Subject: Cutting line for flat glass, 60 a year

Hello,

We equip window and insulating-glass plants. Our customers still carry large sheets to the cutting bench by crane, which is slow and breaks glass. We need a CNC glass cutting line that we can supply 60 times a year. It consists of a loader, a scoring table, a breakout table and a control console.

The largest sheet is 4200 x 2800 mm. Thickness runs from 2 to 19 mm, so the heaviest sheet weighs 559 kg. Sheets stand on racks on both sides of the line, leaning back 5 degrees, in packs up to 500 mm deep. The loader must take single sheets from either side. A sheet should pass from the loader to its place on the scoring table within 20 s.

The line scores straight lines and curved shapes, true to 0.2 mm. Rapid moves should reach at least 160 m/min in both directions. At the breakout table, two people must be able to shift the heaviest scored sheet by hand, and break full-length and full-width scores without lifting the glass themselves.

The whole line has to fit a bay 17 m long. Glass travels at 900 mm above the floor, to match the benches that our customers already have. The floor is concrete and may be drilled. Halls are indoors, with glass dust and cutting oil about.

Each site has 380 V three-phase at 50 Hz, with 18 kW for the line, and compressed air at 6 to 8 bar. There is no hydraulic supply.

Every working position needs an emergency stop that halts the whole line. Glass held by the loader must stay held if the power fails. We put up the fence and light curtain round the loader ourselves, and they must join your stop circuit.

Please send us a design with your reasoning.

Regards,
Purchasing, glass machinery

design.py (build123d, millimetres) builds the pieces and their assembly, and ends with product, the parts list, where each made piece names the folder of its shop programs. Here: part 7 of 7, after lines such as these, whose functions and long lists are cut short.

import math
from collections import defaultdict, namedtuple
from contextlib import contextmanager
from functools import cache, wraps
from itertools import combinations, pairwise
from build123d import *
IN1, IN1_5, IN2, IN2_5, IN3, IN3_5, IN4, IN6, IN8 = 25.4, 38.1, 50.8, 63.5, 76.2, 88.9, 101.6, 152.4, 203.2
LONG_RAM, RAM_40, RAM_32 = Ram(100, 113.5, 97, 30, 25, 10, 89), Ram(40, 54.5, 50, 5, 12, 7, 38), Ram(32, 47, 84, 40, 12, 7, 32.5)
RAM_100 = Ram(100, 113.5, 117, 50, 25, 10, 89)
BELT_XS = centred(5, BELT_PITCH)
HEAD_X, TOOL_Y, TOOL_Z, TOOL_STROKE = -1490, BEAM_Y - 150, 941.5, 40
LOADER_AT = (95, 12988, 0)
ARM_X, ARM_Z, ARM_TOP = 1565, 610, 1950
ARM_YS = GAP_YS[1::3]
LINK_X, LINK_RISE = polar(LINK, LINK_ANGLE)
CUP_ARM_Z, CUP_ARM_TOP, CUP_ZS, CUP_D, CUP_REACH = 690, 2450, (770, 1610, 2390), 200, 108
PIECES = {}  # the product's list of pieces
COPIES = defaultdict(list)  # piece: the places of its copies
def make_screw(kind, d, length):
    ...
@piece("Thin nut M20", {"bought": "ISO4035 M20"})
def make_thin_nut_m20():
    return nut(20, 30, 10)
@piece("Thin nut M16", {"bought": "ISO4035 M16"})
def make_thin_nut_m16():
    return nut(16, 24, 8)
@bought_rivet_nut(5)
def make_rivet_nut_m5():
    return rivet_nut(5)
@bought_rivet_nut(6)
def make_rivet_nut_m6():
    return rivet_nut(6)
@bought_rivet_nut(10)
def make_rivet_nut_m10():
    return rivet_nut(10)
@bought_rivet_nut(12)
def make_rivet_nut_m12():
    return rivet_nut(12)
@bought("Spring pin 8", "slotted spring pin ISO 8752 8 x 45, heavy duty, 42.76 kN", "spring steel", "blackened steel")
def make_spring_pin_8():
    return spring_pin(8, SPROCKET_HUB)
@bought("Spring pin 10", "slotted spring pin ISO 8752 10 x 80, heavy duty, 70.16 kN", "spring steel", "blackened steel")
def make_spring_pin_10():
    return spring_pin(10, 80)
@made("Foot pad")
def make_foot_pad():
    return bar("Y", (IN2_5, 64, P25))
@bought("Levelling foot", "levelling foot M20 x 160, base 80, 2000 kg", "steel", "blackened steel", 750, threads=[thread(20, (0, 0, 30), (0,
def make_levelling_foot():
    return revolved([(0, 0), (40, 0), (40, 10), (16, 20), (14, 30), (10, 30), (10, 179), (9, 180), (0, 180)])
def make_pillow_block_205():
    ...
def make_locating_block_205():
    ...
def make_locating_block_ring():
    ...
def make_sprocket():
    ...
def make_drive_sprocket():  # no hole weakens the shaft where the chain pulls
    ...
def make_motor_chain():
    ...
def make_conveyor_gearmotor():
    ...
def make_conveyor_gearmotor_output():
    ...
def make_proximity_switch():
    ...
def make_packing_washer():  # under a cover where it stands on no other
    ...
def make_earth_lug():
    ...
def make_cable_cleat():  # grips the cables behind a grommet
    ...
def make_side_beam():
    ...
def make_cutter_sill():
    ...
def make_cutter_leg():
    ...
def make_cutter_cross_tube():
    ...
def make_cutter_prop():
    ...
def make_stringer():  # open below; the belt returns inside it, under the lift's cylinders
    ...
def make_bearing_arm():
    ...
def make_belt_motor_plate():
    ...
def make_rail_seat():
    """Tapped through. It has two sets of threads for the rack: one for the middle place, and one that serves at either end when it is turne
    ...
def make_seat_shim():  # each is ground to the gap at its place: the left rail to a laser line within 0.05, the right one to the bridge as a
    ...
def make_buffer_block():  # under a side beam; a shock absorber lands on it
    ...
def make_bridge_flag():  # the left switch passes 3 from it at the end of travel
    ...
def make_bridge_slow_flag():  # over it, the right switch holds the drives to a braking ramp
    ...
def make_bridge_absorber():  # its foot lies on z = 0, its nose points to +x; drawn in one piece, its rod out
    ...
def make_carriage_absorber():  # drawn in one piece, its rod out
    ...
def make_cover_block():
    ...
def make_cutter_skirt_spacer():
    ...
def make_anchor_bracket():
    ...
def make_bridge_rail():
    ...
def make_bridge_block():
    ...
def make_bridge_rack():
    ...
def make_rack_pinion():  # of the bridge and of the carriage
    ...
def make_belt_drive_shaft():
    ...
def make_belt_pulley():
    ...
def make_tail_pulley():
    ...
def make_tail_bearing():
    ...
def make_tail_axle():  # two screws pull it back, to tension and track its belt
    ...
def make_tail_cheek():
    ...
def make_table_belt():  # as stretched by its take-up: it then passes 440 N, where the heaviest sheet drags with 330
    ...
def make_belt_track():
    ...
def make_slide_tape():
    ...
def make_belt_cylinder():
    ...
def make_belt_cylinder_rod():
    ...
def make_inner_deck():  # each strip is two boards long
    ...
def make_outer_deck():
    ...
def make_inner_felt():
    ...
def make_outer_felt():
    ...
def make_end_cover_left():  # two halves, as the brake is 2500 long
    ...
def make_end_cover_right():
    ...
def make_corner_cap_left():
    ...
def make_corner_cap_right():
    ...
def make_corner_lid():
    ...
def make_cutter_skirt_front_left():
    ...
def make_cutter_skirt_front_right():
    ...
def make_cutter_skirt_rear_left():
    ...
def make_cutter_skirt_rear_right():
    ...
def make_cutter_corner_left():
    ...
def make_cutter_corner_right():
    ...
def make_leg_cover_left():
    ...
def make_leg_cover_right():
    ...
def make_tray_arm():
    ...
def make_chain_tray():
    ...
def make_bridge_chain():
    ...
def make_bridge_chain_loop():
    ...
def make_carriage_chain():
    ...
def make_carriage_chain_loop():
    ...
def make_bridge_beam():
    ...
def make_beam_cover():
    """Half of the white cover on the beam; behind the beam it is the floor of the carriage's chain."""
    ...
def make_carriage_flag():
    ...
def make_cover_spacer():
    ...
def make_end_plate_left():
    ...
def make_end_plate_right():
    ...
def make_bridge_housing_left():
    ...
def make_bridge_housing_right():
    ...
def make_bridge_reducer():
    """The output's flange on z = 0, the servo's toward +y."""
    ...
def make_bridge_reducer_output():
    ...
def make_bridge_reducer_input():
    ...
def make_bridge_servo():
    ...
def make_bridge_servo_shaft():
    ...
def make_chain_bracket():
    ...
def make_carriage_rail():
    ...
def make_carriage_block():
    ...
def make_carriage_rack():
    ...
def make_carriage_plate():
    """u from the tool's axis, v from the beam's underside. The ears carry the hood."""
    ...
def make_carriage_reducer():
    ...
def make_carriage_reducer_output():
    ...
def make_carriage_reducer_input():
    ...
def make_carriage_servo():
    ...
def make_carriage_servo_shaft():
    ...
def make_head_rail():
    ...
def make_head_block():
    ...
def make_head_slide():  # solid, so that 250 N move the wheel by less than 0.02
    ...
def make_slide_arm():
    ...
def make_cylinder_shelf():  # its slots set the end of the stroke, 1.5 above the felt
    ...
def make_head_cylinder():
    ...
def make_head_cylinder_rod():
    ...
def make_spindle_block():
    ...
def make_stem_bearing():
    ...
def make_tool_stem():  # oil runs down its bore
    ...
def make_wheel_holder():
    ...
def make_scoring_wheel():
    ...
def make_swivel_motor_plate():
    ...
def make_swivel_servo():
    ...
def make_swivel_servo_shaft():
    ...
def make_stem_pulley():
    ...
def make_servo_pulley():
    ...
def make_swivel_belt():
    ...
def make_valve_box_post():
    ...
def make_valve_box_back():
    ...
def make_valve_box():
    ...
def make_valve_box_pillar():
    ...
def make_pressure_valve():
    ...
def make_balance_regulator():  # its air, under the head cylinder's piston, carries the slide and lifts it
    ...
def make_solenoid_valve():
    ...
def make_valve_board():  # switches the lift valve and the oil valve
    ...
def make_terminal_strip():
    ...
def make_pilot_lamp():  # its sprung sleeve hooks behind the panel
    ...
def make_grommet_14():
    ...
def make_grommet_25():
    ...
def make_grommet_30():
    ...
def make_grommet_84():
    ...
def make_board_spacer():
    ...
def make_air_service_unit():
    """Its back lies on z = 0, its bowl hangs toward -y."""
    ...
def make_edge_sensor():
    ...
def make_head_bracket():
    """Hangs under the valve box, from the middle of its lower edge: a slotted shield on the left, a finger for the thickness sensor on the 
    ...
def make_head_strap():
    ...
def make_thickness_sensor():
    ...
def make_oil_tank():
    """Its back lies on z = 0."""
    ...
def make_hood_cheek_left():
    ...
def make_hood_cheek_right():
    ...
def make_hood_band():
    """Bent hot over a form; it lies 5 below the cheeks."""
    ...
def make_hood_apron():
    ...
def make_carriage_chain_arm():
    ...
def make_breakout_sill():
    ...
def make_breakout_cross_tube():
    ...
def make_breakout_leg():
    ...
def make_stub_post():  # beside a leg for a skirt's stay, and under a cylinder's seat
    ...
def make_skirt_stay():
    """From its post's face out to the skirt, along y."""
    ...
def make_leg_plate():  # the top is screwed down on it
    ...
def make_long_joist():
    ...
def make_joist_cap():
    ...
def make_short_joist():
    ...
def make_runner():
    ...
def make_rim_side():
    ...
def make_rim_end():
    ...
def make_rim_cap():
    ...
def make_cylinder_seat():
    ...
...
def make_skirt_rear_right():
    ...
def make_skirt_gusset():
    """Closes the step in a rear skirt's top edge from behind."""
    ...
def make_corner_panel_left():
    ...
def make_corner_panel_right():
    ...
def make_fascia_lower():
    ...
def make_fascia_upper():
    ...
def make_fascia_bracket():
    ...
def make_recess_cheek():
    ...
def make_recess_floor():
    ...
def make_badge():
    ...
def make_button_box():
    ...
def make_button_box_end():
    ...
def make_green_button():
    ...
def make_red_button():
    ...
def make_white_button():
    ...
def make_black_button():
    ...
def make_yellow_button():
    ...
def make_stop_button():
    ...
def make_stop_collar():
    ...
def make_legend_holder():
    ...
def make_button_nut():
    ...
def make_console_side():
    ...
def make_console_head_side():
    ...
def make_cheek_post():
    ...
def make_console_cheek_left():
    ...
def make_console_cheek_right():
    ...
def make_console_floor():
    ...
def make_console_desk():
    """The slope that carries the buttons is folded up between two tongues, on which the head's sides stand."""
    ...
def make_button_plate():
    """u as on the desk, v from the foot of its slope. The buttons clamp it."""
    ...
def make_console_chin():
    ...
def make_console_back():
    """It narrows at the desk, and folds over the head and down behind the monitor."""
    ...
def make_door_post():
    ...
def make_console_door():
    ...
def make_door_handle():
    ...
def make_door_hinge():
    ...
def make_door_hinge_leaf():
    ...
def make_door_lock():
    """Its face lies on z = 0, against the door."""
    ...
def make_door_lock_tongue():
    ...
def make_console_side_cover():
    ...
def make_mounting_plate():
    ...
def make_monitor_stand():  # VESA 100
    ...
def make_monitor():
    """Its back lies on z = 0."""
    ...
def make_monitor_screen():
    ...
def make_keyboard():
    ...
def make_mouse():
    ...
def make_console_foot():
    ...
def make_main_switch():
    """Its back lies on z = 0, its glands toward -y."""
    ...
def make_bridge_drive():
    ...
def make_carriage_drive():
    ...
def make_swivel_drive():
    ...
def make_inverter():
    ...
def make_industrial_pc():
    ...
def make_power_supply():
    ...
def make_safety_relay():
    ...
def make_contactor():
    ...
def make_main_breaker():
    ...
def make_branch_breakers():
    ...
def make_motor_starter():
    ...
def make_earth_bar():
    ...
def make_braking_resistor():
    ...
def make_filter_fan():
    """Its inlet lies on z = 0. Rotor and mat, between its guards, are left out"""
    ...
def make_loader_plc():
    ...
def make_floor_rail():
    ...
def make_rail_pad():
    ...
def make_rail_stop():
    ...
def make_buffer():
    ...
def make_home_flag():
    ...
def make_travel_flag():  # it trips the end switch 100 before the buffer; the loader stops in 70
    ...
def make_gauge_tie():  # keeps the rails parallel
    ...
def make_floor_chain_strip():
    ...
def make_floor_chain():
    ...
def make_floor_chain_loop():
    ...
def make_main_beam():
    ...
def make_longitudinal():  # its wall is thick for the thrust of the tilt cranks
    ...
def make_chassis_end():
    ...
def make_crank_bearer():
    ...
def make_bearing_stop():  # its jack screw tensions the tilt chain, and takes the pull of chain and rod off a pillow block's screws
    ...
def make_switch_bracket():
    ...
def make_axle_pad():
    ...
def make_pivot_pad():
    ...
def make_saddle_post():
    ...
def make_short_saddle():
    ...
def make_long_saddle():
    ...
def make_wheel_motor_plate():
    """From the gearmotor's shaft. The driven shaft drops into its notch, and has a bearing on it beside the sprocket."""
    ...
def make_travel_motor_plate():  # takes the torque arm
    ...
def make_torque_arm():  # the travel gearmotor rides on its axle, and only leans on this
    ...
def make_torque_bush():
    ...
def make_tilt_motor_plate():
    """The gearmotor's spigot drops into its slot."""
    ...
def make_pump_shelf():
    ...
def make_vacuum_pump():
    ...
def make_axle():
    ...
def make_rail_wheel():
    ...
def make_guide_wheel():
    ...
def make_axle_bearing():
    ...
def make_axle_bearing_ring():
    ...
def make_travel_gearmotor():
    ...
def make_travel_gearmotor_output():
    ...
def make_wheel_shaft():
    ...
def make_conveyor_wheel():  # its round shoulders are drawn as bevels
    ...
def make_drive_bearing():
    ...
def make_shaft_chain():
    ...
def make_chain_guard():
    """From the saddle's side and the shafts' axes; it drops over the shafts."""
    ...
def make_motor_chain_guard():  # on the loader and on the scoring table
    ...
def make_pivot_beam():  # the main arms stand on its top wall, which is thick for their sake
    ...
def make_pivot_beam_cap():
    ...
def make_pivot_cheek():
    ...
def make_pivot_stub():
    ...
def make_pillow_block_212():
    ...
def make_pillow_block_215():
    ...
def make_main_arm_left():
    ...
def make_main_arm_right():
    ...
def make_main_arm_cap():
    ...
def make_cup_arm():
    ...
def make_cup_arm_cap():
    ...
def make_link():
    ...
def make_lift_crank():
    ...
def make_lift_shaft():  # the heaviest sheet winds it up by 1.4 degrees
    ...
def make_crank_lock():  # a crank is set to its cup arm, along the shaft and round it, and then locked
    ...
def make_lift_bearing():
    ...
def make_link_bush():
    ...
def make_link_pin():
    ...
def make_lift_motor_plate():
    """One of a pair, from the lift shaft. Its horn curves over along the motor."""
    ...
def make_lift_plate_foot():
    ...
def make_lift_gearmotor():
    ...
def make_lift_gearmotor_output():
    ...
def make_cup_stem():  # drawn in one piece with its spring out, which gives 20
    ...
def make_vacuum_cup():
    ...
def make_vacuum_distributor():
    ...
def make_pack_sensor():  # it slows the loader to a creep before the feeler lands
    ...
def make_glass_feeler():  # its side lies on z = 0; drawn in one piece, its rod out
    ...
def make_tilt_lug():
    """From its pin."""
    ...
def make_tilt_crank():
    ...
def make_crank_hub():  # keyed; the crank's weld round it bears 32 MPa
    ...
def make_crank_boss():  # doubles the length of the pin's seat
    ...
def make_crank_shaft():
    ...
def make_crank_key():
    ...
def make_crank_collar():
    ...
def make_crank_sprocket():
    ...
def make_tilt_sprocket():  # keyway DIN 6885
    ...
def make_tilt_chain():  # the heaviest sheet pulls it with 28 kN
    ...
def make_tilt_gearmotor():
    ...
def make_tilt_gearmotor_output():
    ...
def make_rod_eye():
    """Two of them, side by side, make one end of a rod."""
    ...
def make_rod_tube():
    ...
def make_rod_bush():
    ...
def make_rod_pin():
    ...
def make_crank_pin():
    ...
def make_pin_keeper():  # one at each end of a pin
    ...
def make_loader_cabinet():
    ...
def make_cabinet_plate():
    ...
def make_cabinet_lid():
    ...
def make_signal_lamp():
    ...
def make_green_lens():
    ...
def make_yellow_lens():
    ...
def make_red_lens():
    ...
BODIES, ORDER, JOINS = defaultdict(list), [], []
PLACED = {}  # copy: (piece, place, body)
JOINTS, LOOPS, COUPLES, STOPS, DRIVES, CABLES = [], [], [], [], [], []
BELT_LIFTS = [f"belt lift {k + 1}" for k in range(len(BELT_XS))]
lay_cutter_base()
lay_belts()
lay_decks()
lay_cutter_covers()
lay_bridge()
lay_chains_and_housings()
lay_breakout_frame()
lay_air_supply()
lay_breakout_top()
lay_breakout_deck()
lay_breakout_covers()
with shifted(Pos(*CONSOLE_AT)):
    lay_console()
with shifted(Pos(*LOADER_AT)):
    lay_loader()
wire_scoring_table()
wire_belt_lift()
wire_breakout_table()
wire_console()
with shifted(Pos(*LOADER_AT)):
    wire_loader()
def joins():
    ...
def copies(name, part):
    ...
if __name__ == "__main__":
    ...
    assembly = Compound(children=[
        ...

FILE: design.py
        *copies("Pillow block 205", make_pillow_block_205()),  # Pillow block 205
        *copies("Locating block 205", make_locating_block_205()),  # Locating block 205
        *copies("Locating block ring", make_locating_block_ring()),  # Locating block ring
        *copies("Sprocket", make_sprocket()),  # Sprocket
        *copies("Drive sprocket", make_drive_sprocket()),  # Drive sprocket
        *copies("Motor chain", make_motor_chain()),  # Motor chain
        *copies("Conveyor gearmotor", make_conveyor_gearmotor()),  # Conveyor gearmotor
        *copies("Conveyor gearmotor output", make_conveyor_gearmotor_output()),  # Conveyor gearmotor output
        *copies("Proximity switch", make_proximity_switch()),  # Proximity switch
        *copies("Packing washer", make_packing_washer()),  # Packing washer
        *copies("Earth lug", make_earth_lug()),  # Earth lug
        *copies("Cable cleat", make_cable_cleat()),  # Cable cleat
        *copies("Side beam", make_side_beam()),  # Side beam
        *copies("Cutter sill", make_cutter_sill()),  # Cutter sill
        *copies("Cutter leg", make_cutter_leg()),  # Cutter leg
        *copies("Cutter cross tube", make_cutter_cross_tube()),  # Cutter cross tube
        *copies("Cutter prop", make_cutter_prop()),  # Cutter prop
        *copies("Stringer", make_stringer()),  # Stringer
        *copies("Bearing arm", make_bearing_arm()),  # Bearing arm
        *copies("Belt motor plate", make_belt_motor_plate()),  # Belt motor plate
        *copies("Rail seat", make_rail_seat()),  # Rail seat
        *copies("Seat shim", make_seat_shim()),  # Seat shim
        *copies("Buffer block", make_buffer_block()),  # Buffer block
        *copies("Bridge flag", make_bridge_flag()),  # Bridge flag
        *copies("Bridge slow flag", make_bridge_slow_flag()),  # Bridge slow flag
        *copies("Bridge absorber", make_bridge_absorber()),  # Bridge absorber
        *copies("Carriage absorber", make_carriage_absorber()),  # Carriage absorber
        *copies("Cover block", make_cover_block()),  # Cover block
        *copies("Cutter skirt spacer", make_cutter_skirt_spacer()),  # Cutter skirt spacer
        *copies("Anchor bracket", make_anchor_bracket()),  # Anchor bracket
        *copies("Bridge rail", make_bridge_rail()),  # Bridge rail
        *copies("Bridge block", make_bridge_block()),  # Bridge block
        *copies("Bridge rack", make_bridge_rack()),  # Bridge rack
        *copies("Rack pinion", make_rack_pinion()),  # Rack pinion
        *copies("Belt drive shaft", make_belt_drive_shaft()),  # Belt drive shaft
        *copies("Belt pulley", make_belt_pulley()),  # Belt pulley
        *copies("Tail pulley", make_tail_pulley()),  # Tail pulley
        *copies("Tail bearing", make_tail_bearing()),  # Tail bearing
        *copies("Tail axle", make_tail_axle()),  # Tail axle
        *copies("Tail cheek", make_tail_cheek()),  # Tail cheek
        *copies("Table belt", make_table_belt()),  # Table belt
        *copies("Belt track", make_belt_track()),  # Belt track
        *copies("Slide tape", make_slide_tape()),  # Slide tape
        *copies("Belt cylinder", make_belt_cylinder()),  # Belt cylinder
        *copies("Belt cylinder rod", make_belt_cylinder_rod()),  # Belt cylinder rod
        *copies("Inner deck", make_inner_deck()),  # Inner deck
        *copies("Outer deck", make_outer_deck()),  # Outer deck
        *copies("Inner felt", make_inner_felt()),  # Inner felt
        *copies("Outer felt", make_outer_felt()),  # Outer felt
        *copies("End cover left", make_end_cover_left()),  # End cover left
        *copies("End cover right", make_end_cover_right()),  # End cover right
        *copies("Corner cap left", make_corner_cap_left()),  # Corner cap left
        *copies("Corner cap right", make_corner_cap_right()),  # Corner cap right
        *copies("Corner lid", make_corner_lid()),  # Corner lid
        *copies("Cutter skirt front left", make_cutter_skirt_front_left()),  # Cutter skirt front left
        *copies("Cutter skirt front right", make_cutter_skirt_front_right()),  # Cutter skirt front right
        *copies("Cutter skirt rear left", make_cutter_skirt_rear_left()),  # Cutter skirt rear left
        *copies("Cutter skirt rear right", make_cutter_skirt_rear_right()),  # Cutter skirt rear right
        *copies("Cutter corner left", make_cutter_corner_left()),  # Cutter corner left
        *copies("Cutter corner right", make_cutter_corner_right()),  # Cutter corner right
        *copies("Leg cover left", make_leg_cover_left()),  # Leg cover left
        *copies("Leg cover right", make_leg_cover_right()),  # Leg cover right
        *copies("Tray arm", make_tray_arm()),  # Tray arm
        *copies("Chain tray", make_chain_tray()),  # Chain tray
        *copies("Bridge chain", make_bridge_chain()),  # Bridge chain
        *copies("Bridge chain loop", make_bridge_chain_loop()),  # Bridge chain loop
        *copies("Carriage chain", make_carriage_chain()),  # Carriage chain
        *copies("Carriage chain loop", make_carriage_chain_loop()),  # Carriage chain loop
        *copies("Bridge beam", make_bridge_beam()),  # Bridge beam
        *copies("Beam cover", make_beam_cover()),  # Beam cover
        *copies("Carriage flag", make_carriage_flag()),  # Carriage flag
        *copies("Cover spacer", make_cover_spacer()),  # Cover spacer
        *copies("End plate left", make_end_plate_left()),  # End plate left
        *copies("End plate right", make_end_plate_right()),  # End plate right
        *copies("Bridge housing left", make_bridge_housing_left()),  # Bridge housing left
        *copies("Bridge housing right", make_bridge_housing_right()),  # Bridge housing right
        *copies("Bridge reducer", make_bridge_reducer()),  # Bridge reducer
        *copies("Bridge reducer output", make_bridge_reducer_output()),  # Bridge reducer output
        *copies("Bridge reducer input", make_bridge_reducer_input()),  # Bridge reducer input
        *copies("Bridge servo", make_bridge_servo()),  # Bridge servo
        *copies("Bridge servo shaft", make_bridge_servo_shaft()),  # Bridge servo shaft
        *copies("Chain bracket", make_chain_bracket()),  # Chain bracket
        *copies("Carriage rail", make_carriage_rail()),  # Carriage rail
        *copies("Carriage block", make_carriage_block()),  # Carriage block
        *copies("Carriage rack", make_carriage_rack()),  # Carriage rack
        *copies("Carriage plate", make_carriage_plate()),  # Carriage plate
        *copies("Carriage reducer", make_carriage_reducer()),  # Carriage reducer
        *copies("Carriage reducer output", make_carriage_reducer_output()),  # Carriage reducer output
        *copies("Carriage reducer input", make_carriage_reducer_input()),  # Carriage reducer input
        *copies("Carriage servo", make_carriage_servo()),  # Carriage servo
        *copies("Carriage servo shaft", make_carriage_servo_shaft()),  # Carriage servo shaft
        *copies("Head rail", make_head_rail()),  # Head rail
        *copies("Head block", make_head_block()),  # Head block
        *copies("Head slide", make_head_slide()),  # Head slide
        *copies("Slide arm", make_slide_arm()),  # Slide arm
        *copies("Cylinder shelf", make_cylinder_shelf()),  # Cylinder shelf
        *copies("Head cylinder", make_head_cylinder()),  # Head cylinder
        *copies("Head cylinder rod", make_head_cylinder_rod()),  # Head cylinder rod
        *copies("Spindle block", make_spindle_block()),  # Spindle block
        *copies("Stem bearing", make_stem_bearing()),  # Stem bearing
        *copies("Tool stem", make_tool_stem()),  # Tool stem
        *copies("Wheel holder", make_wheel_holder()),  # Wheel holder
        *copies("Scoring wheel", make_scoring_wheel()),  # Scoring wheel
        *copies("Swivel motor plate", make_swivel_motor_plate()),  # Swivel motor plate
        *copies("Swivel servo", make_swivel_servo()),  # Swivel servo
        *copies("Swivel servo shaft", make_swivel_servo_shaft()),  # Swivel servo shaft
        *copies("Stem pulley", make_stem_pulley()),  # Stem pulley
        *copies("Servo pulley", make_servo_pulley()),  # Servo pulley
        *copies("Swivel belt", make_swivel_belt()),  # Swivel belt
        *copies("Valve box post", make_valve_box_post()),  # Valve box post
        *copies("Valve box back", make_valve_box_back()),  # Valve box back
        *copies("Valve box", make_valve_box()),  # Valve box
        *copies("Valve box pillar", make_valve_box_pillar()),  # Valve box pillar
        *copies("Pressure valve", make_pressure_valve()),  # Pressure valve
        *copies("Balance regulator", make_balance_regulator()),  # Balance regulator
        *copies("Solenoid valve", make_solenoid_valve()),  # Solenoid valve
        *copies("Valve board", make_valve_board()),  # Valve board
        *copies("Terminal strip", make_terminal_strip()),  # Terminal strip
        *copies("Pilot lamp", make_pilot_lamp()),  # Pilot lamp
        *copies("Grommet 14", make_grommet_14()),  # Grommet 14
        *copies("Grommet 25", make_grommet_25()),  # Grommet 25
        *copies("Grommet 30", make_grommet_30()),  # Grommet 30
        *copies("Grommet 84", make_grommet_84()),  # Grommet 84
        *copies("Board spacer", make_board_spacer()),  # Board spacer
        *copies("Air service unit", make_air_service_unit()),  # Air service unit
        *copies("Edge sensor", make_edge_sensor()),  # Edge sensor
        *copies("Head bracket", make_head_bracket()),  # Head bracket
        *copies("Head strap", make_head_strap()),  # Head strap
        *copies("Thickness sensor", make_thickness_sensor()),  # Thickness sensor
        *copies("Oil tank", make_oil_tank()),  # Oil tank
        *copies("Hood cheek left", make_hood_cheek_left()),  # Hood cheek left
        *copies("Hood cheek right", make_hood_cheek_right()),  # Hood cheek right
        *copies("Hood band", make_hood_band()),  # Hood band
        *copies("Hood apron", make_hood_apron()),  # Hood apron
        *copies("Carriage chain arm", make_carriage_chain_arm()),  # Carriage chain arm
        *copies("Breakout sill", make_breakout_sill()),  # Breakout sill
        *copies("Breakout cross tube", make_breakout_cross_tube()),  # Breakout cross tube
        *copies("Breakout leg", make_breakout_leg()),  # Breakout leg
        *copies("Stub post", make_stub_post()),  # Stub post
        *copies("Skirt stay", make_skirt_stay()),  # Skirt stay
        *copies("Leg plate", make_leg_plate()),  # Leg plate
        *copies("Long joist", make_long_joist()),  # Long joist
        *copies("Joist cap", make_joist_cap()),  # Joist cap
        *copies("Short joist", make_short_joist()),  # Short joist
        *copies("Runner", make_runner()),  # Runner
        *copies("Rim side", make_rim_side()),  # Rim side
        *copies("Rim end", make_rim_end()),  # Rim end
        *copies("Rim cap", make_rim_cap()),  # Rim cap
        *copies("Cylinder seat", make_cylinder_seat()),  # Cylinder seat
        *copies("Blower bearer", make_blower_bearer()),  # Blower bearer
        *copies("Skirt spacer", make_skirt_spacer()),  # Skirt spacer
        *copies("Short chamber wall", make_short_chamber_wall()),  # Short chamber wall
        *copies("Long chamber wall", make_long_chamber_wall()),  # Long chamber wall
        *copies("End chamber left", make_end_chamber_left()),  # End chamber left
        *copies("End panel left", make_end_panel_left()),  # End panel left
        *copies("End felt left", make_end_felt_left()),  # End felt left
        *copies("End chamber right", make_end_chamber_right()),  # End chamber right
        *copies("End panel right", make_end_panel_right()),  # End panel right
        *copies("End felt right", make_end_felt_right()),  # End felt right
        *copies("Middle chamber left", make_middle_chamber_left()),  # Middle chamber left
        *copies("Middle panel left", make_middle_panel_left()),  # Middle panel left
        *copies("Middle felt left", make_middle_felt_left()),  # Middle felt left
        *copies("Middle chamber right", make_middle_chamber_right()),  # Middle chamber right
        *copies("Middle panel right", make_middle_panel_right()),  # Middle panel right
        *copies("Middle felt right", make_middle_felt_right()),  # Middle felt right
        *copies("Chamber rib", make_chamber_rib()),  # Chamber rib
        *copies("Panel screw", make_panel_screw()),  # Panel screw
        *copies("Spigot", make_spigot()),  # Spigot
        *copies("Manifold", make_manifold()),  # Manifold
        *copies("Manifold base", make_manifold_base()),  # Manifold base
        *copies("Blower", make_blower()),  # Blower
        *copies("Blower impeller", make_blower_impeller()),  # Blower impeller
        *copies("Blower gasket", make_blower_gasket()),  # Blower gasket
        *copies("Air hose front left", make_air_hose_front_left()),  # Air hose front left
        *copies("Air hose middle left", make_air_hose_middle_left()),  # Air hose middle left
        *copies("Air hose rear left", make_air_hose_rear_left()),  # Air hose rear left
        *copies("Air hose front right", make_air_hose_front_right()),  # Air hose front right
        *copies("Air hose middle right", make_air_hose_middle_right()),  # Air hose middle right
        *copies("Air hose rear right", make_air_hose_rear_right()),  # Air hose rear right
        *copies("Hose clip", make_hose_clip()),  # Hose clip
        *copies("Bar cylinder", make_bar_cylinder()),  # Bar cylinder
        *copies("Bar cylinder rod", make_bar_cylinder_rod()),  # Bar cylinder rod
        *copies("Rod coupler", make_rod_coupler()),  # Rod coupler
        *copies("Bar fork", make_bar_fork()),  # Bar fork
        *copies("Slide pad", make_slide_pad()),  # Slide pad
        *copies("Bar valves", make_bar_valves()),  # Bar valves
        *copies("Cross carrier", make_cross_carrier()),  # Cross carrier
        *copies("Bell crank", make_bell_crank()),  # Bell crank
        *copies("Tie link", make_tie_link()),  # Tie link
        *copies("Crank bracket", make_crank_bracket()),  # Crank bracket
        *copies("Bar lug", make_bar_lug()),  # Bar lug
        *copies("Cylinder bracket", make_cylinder_bracket()),  # Cylinder bracket
        *copies("Bar bush", make_bar_bush()),  # Bar bush
        *copies("Bar pin", make_bar_pin()),  # Bar pin
        *copies("Pivot bolt", make_pivot_bolt()),  # Pivot bolt
        *copies("Crank cylinder", make_crank_cylinder()),  # Crank cylinder
        *copies("Crank cylinder rod", make_crank_cylinder_rod()),  # Crank cylinder rod
        *copies("Cross bar", make_cross_bar()),  # Cross bar
        *copies("Long beam", make_long_beam()),  # Long beam
        *copies("Bar post", make_bar_post()),  # Bar post
        *copies("End carrier", make_end_carrier()),  # End carrier
        *copies("Middle carrier", make_middle_carrier()),  # Middle carrier
        *copies("End bar", make_end_bar()),  # End bar
        *copies("Middle bar", make_middle_bar()),  # Middle bar
        *copies("Side trim", make_side_trim()),  # Side trim
        *copies("End trim", make_end_trim()),  # End trim
        *copies("Skirt front left", make_skirt_front_left()),  # Skirt front left
        *copies("Skirt front right", make_skirt_front_right()),  # Skirt front right
        *copies("Skirt rear left", make_skirt_rear_left()),  # Skirt rear left
        *copies("Skirt rear right", make_skirt_rear_right()),  # Skirt rear right
        *copies("Skirt gusset", make_skirt_gusset()),  # Skirt gusset
        *copies("Corner panel left", make_corner_panel_left()),  # Corner panel left
        *copies("Corner panel right", make_corner_panel_right()),  # Corner panel right
        *copies("Fascia lower", make_fascia_lower()),  # Fascia lower
        *copies("Fascia upper", make_fascia_upper()),  # Fascia upper
        *copies("Fascia bracket", make_fascia_bracket()),  # Fascia bracket
        *copies("Recess cheek", make_recess_cheek()),  # Recess cheek
        *copies("Recess floor", make_recess_floor()),  # Recess floor
        *copies("Badge", make_badge()),  # Badge
        *copies("Button box", make_button_box()),  # Button box
        *copies("Button box end", make_button_box_end()),  # Button box end
        *copies("Green button", make_green_button()),  # Green button
        *copies("Red button", make_red_button()),  # Red button
        *copies("White button", make_white_button()),  # White button
        *copies("Black button", make_black_button()),  # Black button
        *copies("Yellow button", make_yellow_button()),  # Yellow button
        *copies("Stop button", make_stop_button()),  # Stop button
        *copies("Stop collar", make_stop_collar()),  # Stop collar
        *copies("Legend holder", make_legend_holder()),  # Legend holder
        *copies("Button nut", make_button_nut()),  # Button nut
        *copies("Console side", make_console_side()),  # Console side
        *copies("Console head side", make_console_head_side()),  # Console head side
        *copies("Cheek post", make_cheek_post()),  # Cheek post
        *copies("Console cheek left", make_console_cheek_left()),  # Console cheek left
        *copies("Console cheek right", make_console_cheek_right()),  # Console cheek right
        *copies("Console floor", make_console_floor()),  # Console floor
        *copies("Console desk", make_console_desk()),  # Console desk
        *copies("Button plate", make_button_plate()),  # Button plate
        *copies("Console chin", make_console_chin()),  # Console chin
        *copies("Console back", make_console_back()),  # Console back
        *copies("Door post", make_door_post()),  # Door post
        *copies("Console door", make_console_door()),  # Console door
        *copies("Door handle", make_door_handle()),  # Door handle
        *copies("Door hinge", make_door_hinge()),  # Door hinge
        *copies("Door hinge leaf", make_door_hinge_leaf()),  # Door hinge leaf
        *copies("Door lock", make_door_lock()),  # Door lock
        *copies("Door lock tongue", make_door_lock_tongue()),  # Door lock tongue
        *copies("Console side cover", make_console_side_cover()),  # Console side cover
        *copies("Mounting plate", make_mounting_plate()),  # Mounting plate
        *copies("Monitor stand", make_monitor_stand()),  # Monitor stand
        *copies("Monitor", make_monitor()),  # Monitor
        *copies("Monitor screen", make_monitor_screen()),  # Monitor screen
        *copies("Keyboard", make_keyboard()),  # Keyboard
        *copies("Mouse", make_mouse()),  # Mouse
        *copies("Console foot", make_console_foot()),  # Console foot
        *copies("Main switch", make_main_switch()),  # Main switch
        *copies("Bridge drive", make_bridge_drive()),  # Bridge drive
        *copies("Carriage drive", make_carriage_drive()),  # Carriage drive
        *copies("Swivel drive", make_swivel_drive()),  # Swivel drive
        *copies("Inverter", make_inverter()),  # Inverter
        *copies("Industrial PC", make_industrial_pc()),  # Industrial PC
        *copies("Power supply", make_power_supply()),  # Power supply
        *copies("Safety relay", make_safety_relay()),  # Safety relay
        *copies("Contactor", make_contactor()),  # Contactor
        *copies("Main breaker", make_main_breaker()),  # Main breaker
        *copies("Branch breakers", make_branch_breakers()),  # Branch breakers
        *copies("Motor starter", make_motor_starter()),  # Motor starter
        *copies("Earth bar", make_earth_bar()),  # Earth bar
        *copies("Braking resistor", make_braking_resistor()),  # Braking resistor
        *copies("Filter fan", make_filter_fan()),  # Filter fan
        *copies("Loader PLC", make_loader_plc()),  # Loader PLC
        *copies("Floor rail", make_floor_rail()),  # Floor rail
        *copies("Rail pad", make_rail_pad()),  # Rail pad
        *copies("Rail stop", make_rail_stop()),  # Rail stop
        *copies("Buffer", make_buffer()),  # Buffer
        *copies("Home flag", make_home_flag()),  # Home flag
        *copies("Travel flag", make_travel_flag()),  # Travel flag
        *copies("Gauge tie", make_gauge_tie()),  # Gauge tie
        *copies("Floor chain strip", make_floor_chain_strip()),  # Floor chain strip
        *copies("Floor chain", make_floor_chain()),  # Floor chain
        *copies("Floor chain loop", make_floor_chain_loop()),  # Floor chain loop
        *copies("Main beam", make_main_beam()),  # Main beam
        *copies("Longitudinal", make_longitudinal()),  # Longitudinal
        *copies("Chassis end", make_chassis_end()),  # Chassis end
        *copies("Crank bearer", make_crank_bearer()),  # Crank bearer
        *copies("Bearing stop", make_bearing_stop()),  # Bearing stop
        *copies("Switch bracket", make_switch_bracket()),  # Switch bracket
        *copies("Axle pad", make_axle_pad()),  # Axle pad
        *copies("Pivot pad", make_pivot_pad()),  # Pivot pad
        *copies("Saddle post", make_saddle_post()),  # Saddle post
        *copies("Short saddle", make_short_saddle()),  # Short saddle
        *copies("Long saddle", make_long_saddle()),  # Long saddle
        *copies("Wheel motor plate", make_wheel_motor_plate()),  # Wheel motor plate
        *copies("Travel motor plate", make_travel_motor_plate()),  # Travel motor plate
        *copies("Torque arm", make_torque_arm()),  # Torque arm
        *copies("Torque bush", make_torque_bush()),  # Torque bush
        *copies("Tilt motor plate", make_tilt_motor_plate()),  # Tilt motor plate
        *copies("Pump shelf", make_pump_shelf()),  # Pump shelf
        *copies("Vacuum pump", make_vacuum_pump()),  # Vacuum pump
        *copies("Axle", make_axle()),  # Axle
        *copies("Rail wheel", make_rail_wheel()),  # Rail wheel
        *copies("Guide wheel", make_guide_wheel()),  # Guide wheel
        *copies("Axle bearing", make_axle_bearing()),  # Axle bearing
        *copies("Axle bearing ring", make_axle_bearing_ring()),  # Axle bearing ring
        *copies("Travel gearmotor", make_travel_gearmotor()),  # Travel gearmotor
        *copies("Travel gearmotor output", make_travel_gearmotor_output()),  # Travel gearmotor output
        *copies("Wheel shaft", make_wheel_shaft()),  # Wheel shaft
        *copies("Conveyor wheel", make_conveyor_wheel()),  # Conveyor wheel
        *copies("Drive bearing", make_drive_bearing()),  # Drive bearing
        *copies("Shaft chain", make_shaft_chain()),  # Shaft chain
        *copies("Chain guard", make_chain_guard()),  # Chain guard
        *copies("Motor chain guard", make_motor_chain_guard()),  # Motor chain guard
        *copies("Pivot beam", make_pivot_beam()),  # Pivot beam
        *copies("Pivot beam cap", make_pivot_beam_cap()),  # Pivot beam cap
        *copies("Pivot cheek", make_pivot_cheek()),  # Pivot cheek
        *copies("Pivot stub", make_pivot_stub()),  # Pivot stub
        *copies("Pillow block 212", make_pillow_block_212()),  # Pillow block 212
        *copies("Pillow block 215", make_pillow_block_215()),  # Pillow block 215
        *copies("Main arm left", make_main_arm_left()),  # Main arm left
        *copies("Main arm right", make_main_arm_right()),  # Main arm right
        *copies("Main arm cap", make_main_arm_cap()),  # Main arm cap
        *copies("Cup arm", make_cup_arm()),  # Cup arm
        *copies("Cup arm cap", make_cup_arm_cap()),  # Cup arm cap
        *copies("Link", make_link()),  # Link
        *copies("Lift crank", make_lift_crank()),  # Lift crank
        *copies("Lift shaft", make_lift_shaft()),  # Lift shaft
        *copies("Crank lock", make_crank_lock()),  # Crank lock
        *copies("Lift bearing", make_lift_bearing()),  # Lift bearing
        *copies("Link bush", make_link_bush()),  # Link bush
        *copies("Link pin", make_link_pin()),  # Link pin
        *copies("Lift motor plate", make_lift_motor_plate()),  # Lift motor plate
        *copies("Lift plate foot", make_lift_plate_foot()),  # Lift plate foot
        *copies("Lift gearmotor", make_lift_gearmotor()),  # Lift gearmotor
        *copies("Lift gearmotor output", make_lift_gearmotor_output()),  # Lift gearmotor output
        *copies("Cup stem", make_cup_stem()),  # Cup stem
        *copies("Vacuum cup", make_vacuum_cup()),  # Vacuum cup
        *copies("Vacuum distributor", make_vacuum_distributor()),  # Vacuum distributor
        *copies("Pack sensor", make_pack_sensor()),  # Pack sensor
        *copies("Glass feeler", make_glass_feeler()),  # Glass feeler
        *copies("Tilt lug", make_tilt_lug()),  # Tilt lug
        *copies("Tilt crank", make_tilt_crank()),  # Tilt crank
        *copies("Crank hub", make_crank_hub()),  # Crank hub
        *copies("Crank boss", make_crank_boss()),  # Crank boss
        *copies("Crank shaft", make_crank_shaft()),  # Crank shaft
        *copies("Crank key", make_crank_key()),  # Crank key
        *copies("Crank collar", make_crank_collar()),  # Crank collar
        *copies("Crank sprocket", make_crank_sprocket()),  # Crank sprocket
        *copies("Tilt sprocket", make_tilt_sprocket()),  # Tilt sprocket
        *copies("Tilt chain", make_tilt_chain()),  # Tilt chain
        *copies("Tilt gearmotor", make_tilt_gearmotor()),  # Tilt gearmotor
        *copies("Tilt gearmotor output", make_tilt_gearmotor_output()),  # Tilt gearmotor output
        *copies("Rod eye", make_rod_eye()),  # Rod eye
        *copies("Rod tube", make_rod_tube()),  # Rod tube
        *copies("Rod bush", make_rod_bush()),  # Rod bush
        *copies("Rod pin", make_rod_pin()),  # Rod pin
        *copies("Crank pin", make_crank_pin()),  # Crank pin
        *copies("Pin keeper", make_pin_keeper()),  # Pin keeper
        *copies("Loader cabinet", make_loader_cabinet()),  # Loader cabinet
        *copies("Cabinet plate", make_cabinet_plate()),  # Cabinet plate
        *copies("Cabinet lid", make_cabinet_lid()),  # Cabinet lid
        *copies("Signal lamp", make_signal_lamp()),  # Signal lamp

        *copies("Green lens", make_green_lens()),  # Green lens
        *copies("Yellow lens", make_yellow_lens()),  # Yellow lens
        *copies("Red lens", make_red_lens()),  # Red lens
        *copies("Cap screw M10x30", make_screw("cap", 10, 30)),  # Cap screw M10x30
        *copies("Cap screw M6x25", make_screw("cap", 6, 25)),  # Cap screw M6x25
        *copies("Cap screw M4x25", make_screw("cap", 4, 25)),  # Cap screw M4x25
        *copies("Cap screw M6x16", make_screw("cap", 6, 16)),  # Cap screw M6x16
        *copies("Set screw M10x16", make_screw("set", 10, 16)),  # Set screw M10x16
        *copies("Cap screw M8x20", make_screw("cap", 8, 20)),  # Cap screw M8x20
        *copies("Button screw M5x8", make_screw("button", 5, 8)),  # Button screw M5x8
        *copies("Hexagon bolt M10x100", make_screw("hex", 10, 100)),  # Hexagon bolt M10x100
        *copies("Countersunk screw M6x16", make_screw("sunk", 6, 16)),  # Countersunk screw M6x16
        *copies("Countersunk screw M8x30", make_screw("sunk", 8, 30)),  # Countersunk screw M8x30
        *copies("Button screw M6x20", make_screw("button", 6, 20)),  # Button screw M6x20
        *copies("Cap screw M8x30", make_screw("cap", 8, 30)),  # Cap screw M8x30
        *copies("Cap screw M5x20", make_screw("cap", 5, 20)),  # Cap screw M5x20
        *copies("Countersunk screw M5x25", make_screw("sunk", 5, 25)),  # Countersunk screw M5x25
        *copies("Button screw M6x35", make_screw("button", 6, 35)),  # Button screw M6x35
        *copies("Button screw M4x12", make_screw("button", 4, 12)),  # Button screw M4x12
        *copies("Set screw M4x6", make_screw("set", 4, 6)),  # Set screw M4x6
        *copies("Cap screw M5x30", make_screw("cap", 5, 30)),  # Cap screw M5x30
        *copies("Button screw M5x16", make_screw("button", 5, 16)),  # Button screw M5x16
        *copies("Cap screw M3x16", make_screw("cap", 3, 16)),  # Cap screw M3x16
        *copies("Cap screw M12x45", make_screw("cap", 12, 45)),  # Cap screw M12x45
        *copies("Cap screw M10x25", make_screw("cap", 10, 25)),  # Cap screw M10x25
        *copies("Countersunk screw M5x60", make_screw("sunk", 5, 60)),  # Countersunk screw M5x60
        *copies("Cap screw M12x30", make_screw("cap", 12, 30)),  # Cap screw M12x30
        *copies("Cap screw M16x55", make_screw("cap", 16, 55)),  # Cap screw M16x55
        *copies("Cap screw M20x55", make_screw("cap", 20, 55)),  # Cap screw M20x55
    ])

    product = {
        "name": "CNC glass cutting line SC-G4228",
        "yearly": 60,

        "pieces": {name: entry for name, entry in PIECES.items() if COPIES[name]},
        "bodies": {"frame": [], **BODIES},
        "joins": joins(),
        "joints": JOINTS,
        "stops": STOPS,
        "loops": LOOPS,
        "couples": COUPLES,
        "drives": DRIVES,
        "bends": [[f"Table belt-{k + 1}", f"{name}-{k + 1}"] for k in range(len(BELT_XS)) for name in ("Belt track", "Slide tape")],
        # Rails: 380 V three-phase, 32 A, by the main switch, the main breaker and a contactor in the console and in the loader's cabinet; 220 V, 8 A, from one phase;
        #   24 V, 10 A, from a power supply in each. Each drive and supply has a branch breaker; those of the supplies and of the loader's feed lie before the contactors.
        # Earth: the mains' earth core ends on the console's earth bar. Green wires run from there to lugs on the scoring table, the bridge and the breakout table;
        #   the loader's feed and each motor's cable have an earth core.
        # Commands: a bus runs from the PC through its four servo drives and two inverters, a second to the PLC (6 mm cable), and a third from there through its six inverters.
        # Each servo has one cable for power and encoder: bridge servos (3.5 A, 10.5 A peak) on the bridge drives by 12 and 14 mm cables through the bridge chain;
        #   carriage servo (4.8 A, 14 A peak) and swivel servo (1.1 A, 3.3 A peak) on their drives by 10 and 8 mm cables through both chains.
        #   Each bridge drive has a braking resistor, for half of the bridge's 900 J.
        # The bridge's limit switch and its slow-down switch: PC inputs, 5 mm cable through the bridge chain. If both fail, two shock absorbers take 1240 J.
        # Belt motor (2.7 A) and blower (6.3 A): an inverter each in the console, 10 and 12 mm cables on the floor.
        # Head: the 9 mm cable brings 24 V, two outputs and 0 to 10 V from the PC to the terminal strip, and on to the valve board (lift valve, oil valve, pilot lamp)
        #   and the pressure valve; it takes back the edge sensor, the thickness sensor and the carriage's two limit switches.
        # Air: shop line, service unit (lockable valve, regulator, dump valve), then pressure valve, lift valve (one outlet plugged) and the head cylinder's upper port,
        #   or balance regulator and its lower port, or bar valves and both ports of each bar cylinder and crank cylinder, or the belt lift's valve and its cylinders.
        # Cooling: a filter fan in the floor of the console and of the loader's cabinet, each on its 24 V supply by a 5 mm cable; the air leaves by the vents.
        # Bar valves: three PC outputs, 7 mm cable. Belt lift's valve: a PC output, 5 mm cable. Monitor, keyboard and mouse: on the PC.
        # Loader: a 20 mm cable through the floor chain brings 380 V to its contactor. Travel, wheel, two tilt and two lift motors (5.1 A at most) have an inverter each,
        #   whose relay lifts the brake; brake and encoder cores lie in the motor's cable. Each tilt inverter has a braking resistor, for the 6 kJ and 1.2 kW of laying
        #   the heaviest sheet down. The PLC switches the pump's starter (2.7 A), the lamp, and by a 6 mm cable the pump's valves, which stay as they are without power.
        #   Its inputs: each bank's pack sensor and feeler (one 5 mm cable, and a 4 mm one between them), the travel's home and end switches (4 mm cables) and the vacuum switch.
        # Stop buttons on the console, at both front corners and on the loader's cabinet: two channels to the safety relay of each cabinet; an 8 mm cable through the
        #   floor chain ties the two. The other buttons' cores share the 8 mm cables, and go on from the relay's terminals to the PC.
        #   A stop at once drops the dump valve (5 mm cable), which vents bars, head and belt lift, and has PC and PLC brake all drives on their fastest ramp.
        #   After 0.5 s the relays switch each drive's torque off and drop both contactors; the gearmotors' brakes fall in, and the servos' windings are shorted.
        #   The plant's fence round the loader and its light curtain join that circuit, and are left out
        "cables": CABLES,
        "order": ORDER,
        "tools": [{"on": "Wheel holder-1", "at": (HEAD_X, TOOL_Y, TOOL_Z), "payload_kg": 0},
                  *[{"on": f"Cup arm-{k}", "at": (LOADER_AT[0] + s * (ARM_X + LINK_X + IN2_5 / 2 + CUP_REACH), LOADER_AT[1] + s * ARM_YS[1], CUP_ZS[1]),
                     "payload_kg": 559} for s, k in ((-1, 2), (1, 6))]],
        "carries": [{"on": [f"{name}-{k + 1}" for k in range(len(COPIES[name]))], "newtons": 5500} for name in ("Inner deck", "Belt track", "Wheel shaft")],
        "show": [
            {"move": {"loader travel": 450, "bank right": 5, "lift right": -20, "bank left": -89.5, "lift left": 32, "blower": 360}, "seconds": 1.2},
            {"move": {"loader travel": -LOADER_AT[0], "bank right": -89.5, "lift right": 0, "bridge": 2300, "carriage": 200}, "seconds": 1.3},
            {"move": {"lift right": 32, **dict.fromkeys(BELT_LIFTS, RAM_40.stroke)}, "seconds": 0.3},
            {"move": {"wheels": 540, "belts": 650}, "seconds": 0.5},
            {"move": {**dict.fromkeys(BELT_LIFTS, 0), "tool stroke": -36, "tool swivel": 90}, "seconds": 0.3},
            {"move": {"carriage": 1700}, "seconds": 0.8},
            {"move": {"tool swivel": 0}, "seconds": 0.2},
            {"move": {"bridge": 300}, "seconds": 0.9},
            {"move": {"tool stroke": 0, "front bar lift": RAM_100.stroke, "rear bar lift": RAM_100.stroke, "blower": 1440}, "seconds": 0.4},
            {"move": {"front bar lift": 0, "rear bar lift": 0, "long bar": 30, "carriage": 0}, "seconds": 0.6},
        ],
        "stands": False,  # the loader's track and the scoring table are anchored; the breakout table and the console stand free
        "mounted": [copy for copy, (name, _, _) in PLACED.items() if name in ("Rail pad", "Floor chain strip", "Anchor bracket")],
        "spec": {"grams": 6350000, "volts": 380, "watts": 18000},
    }
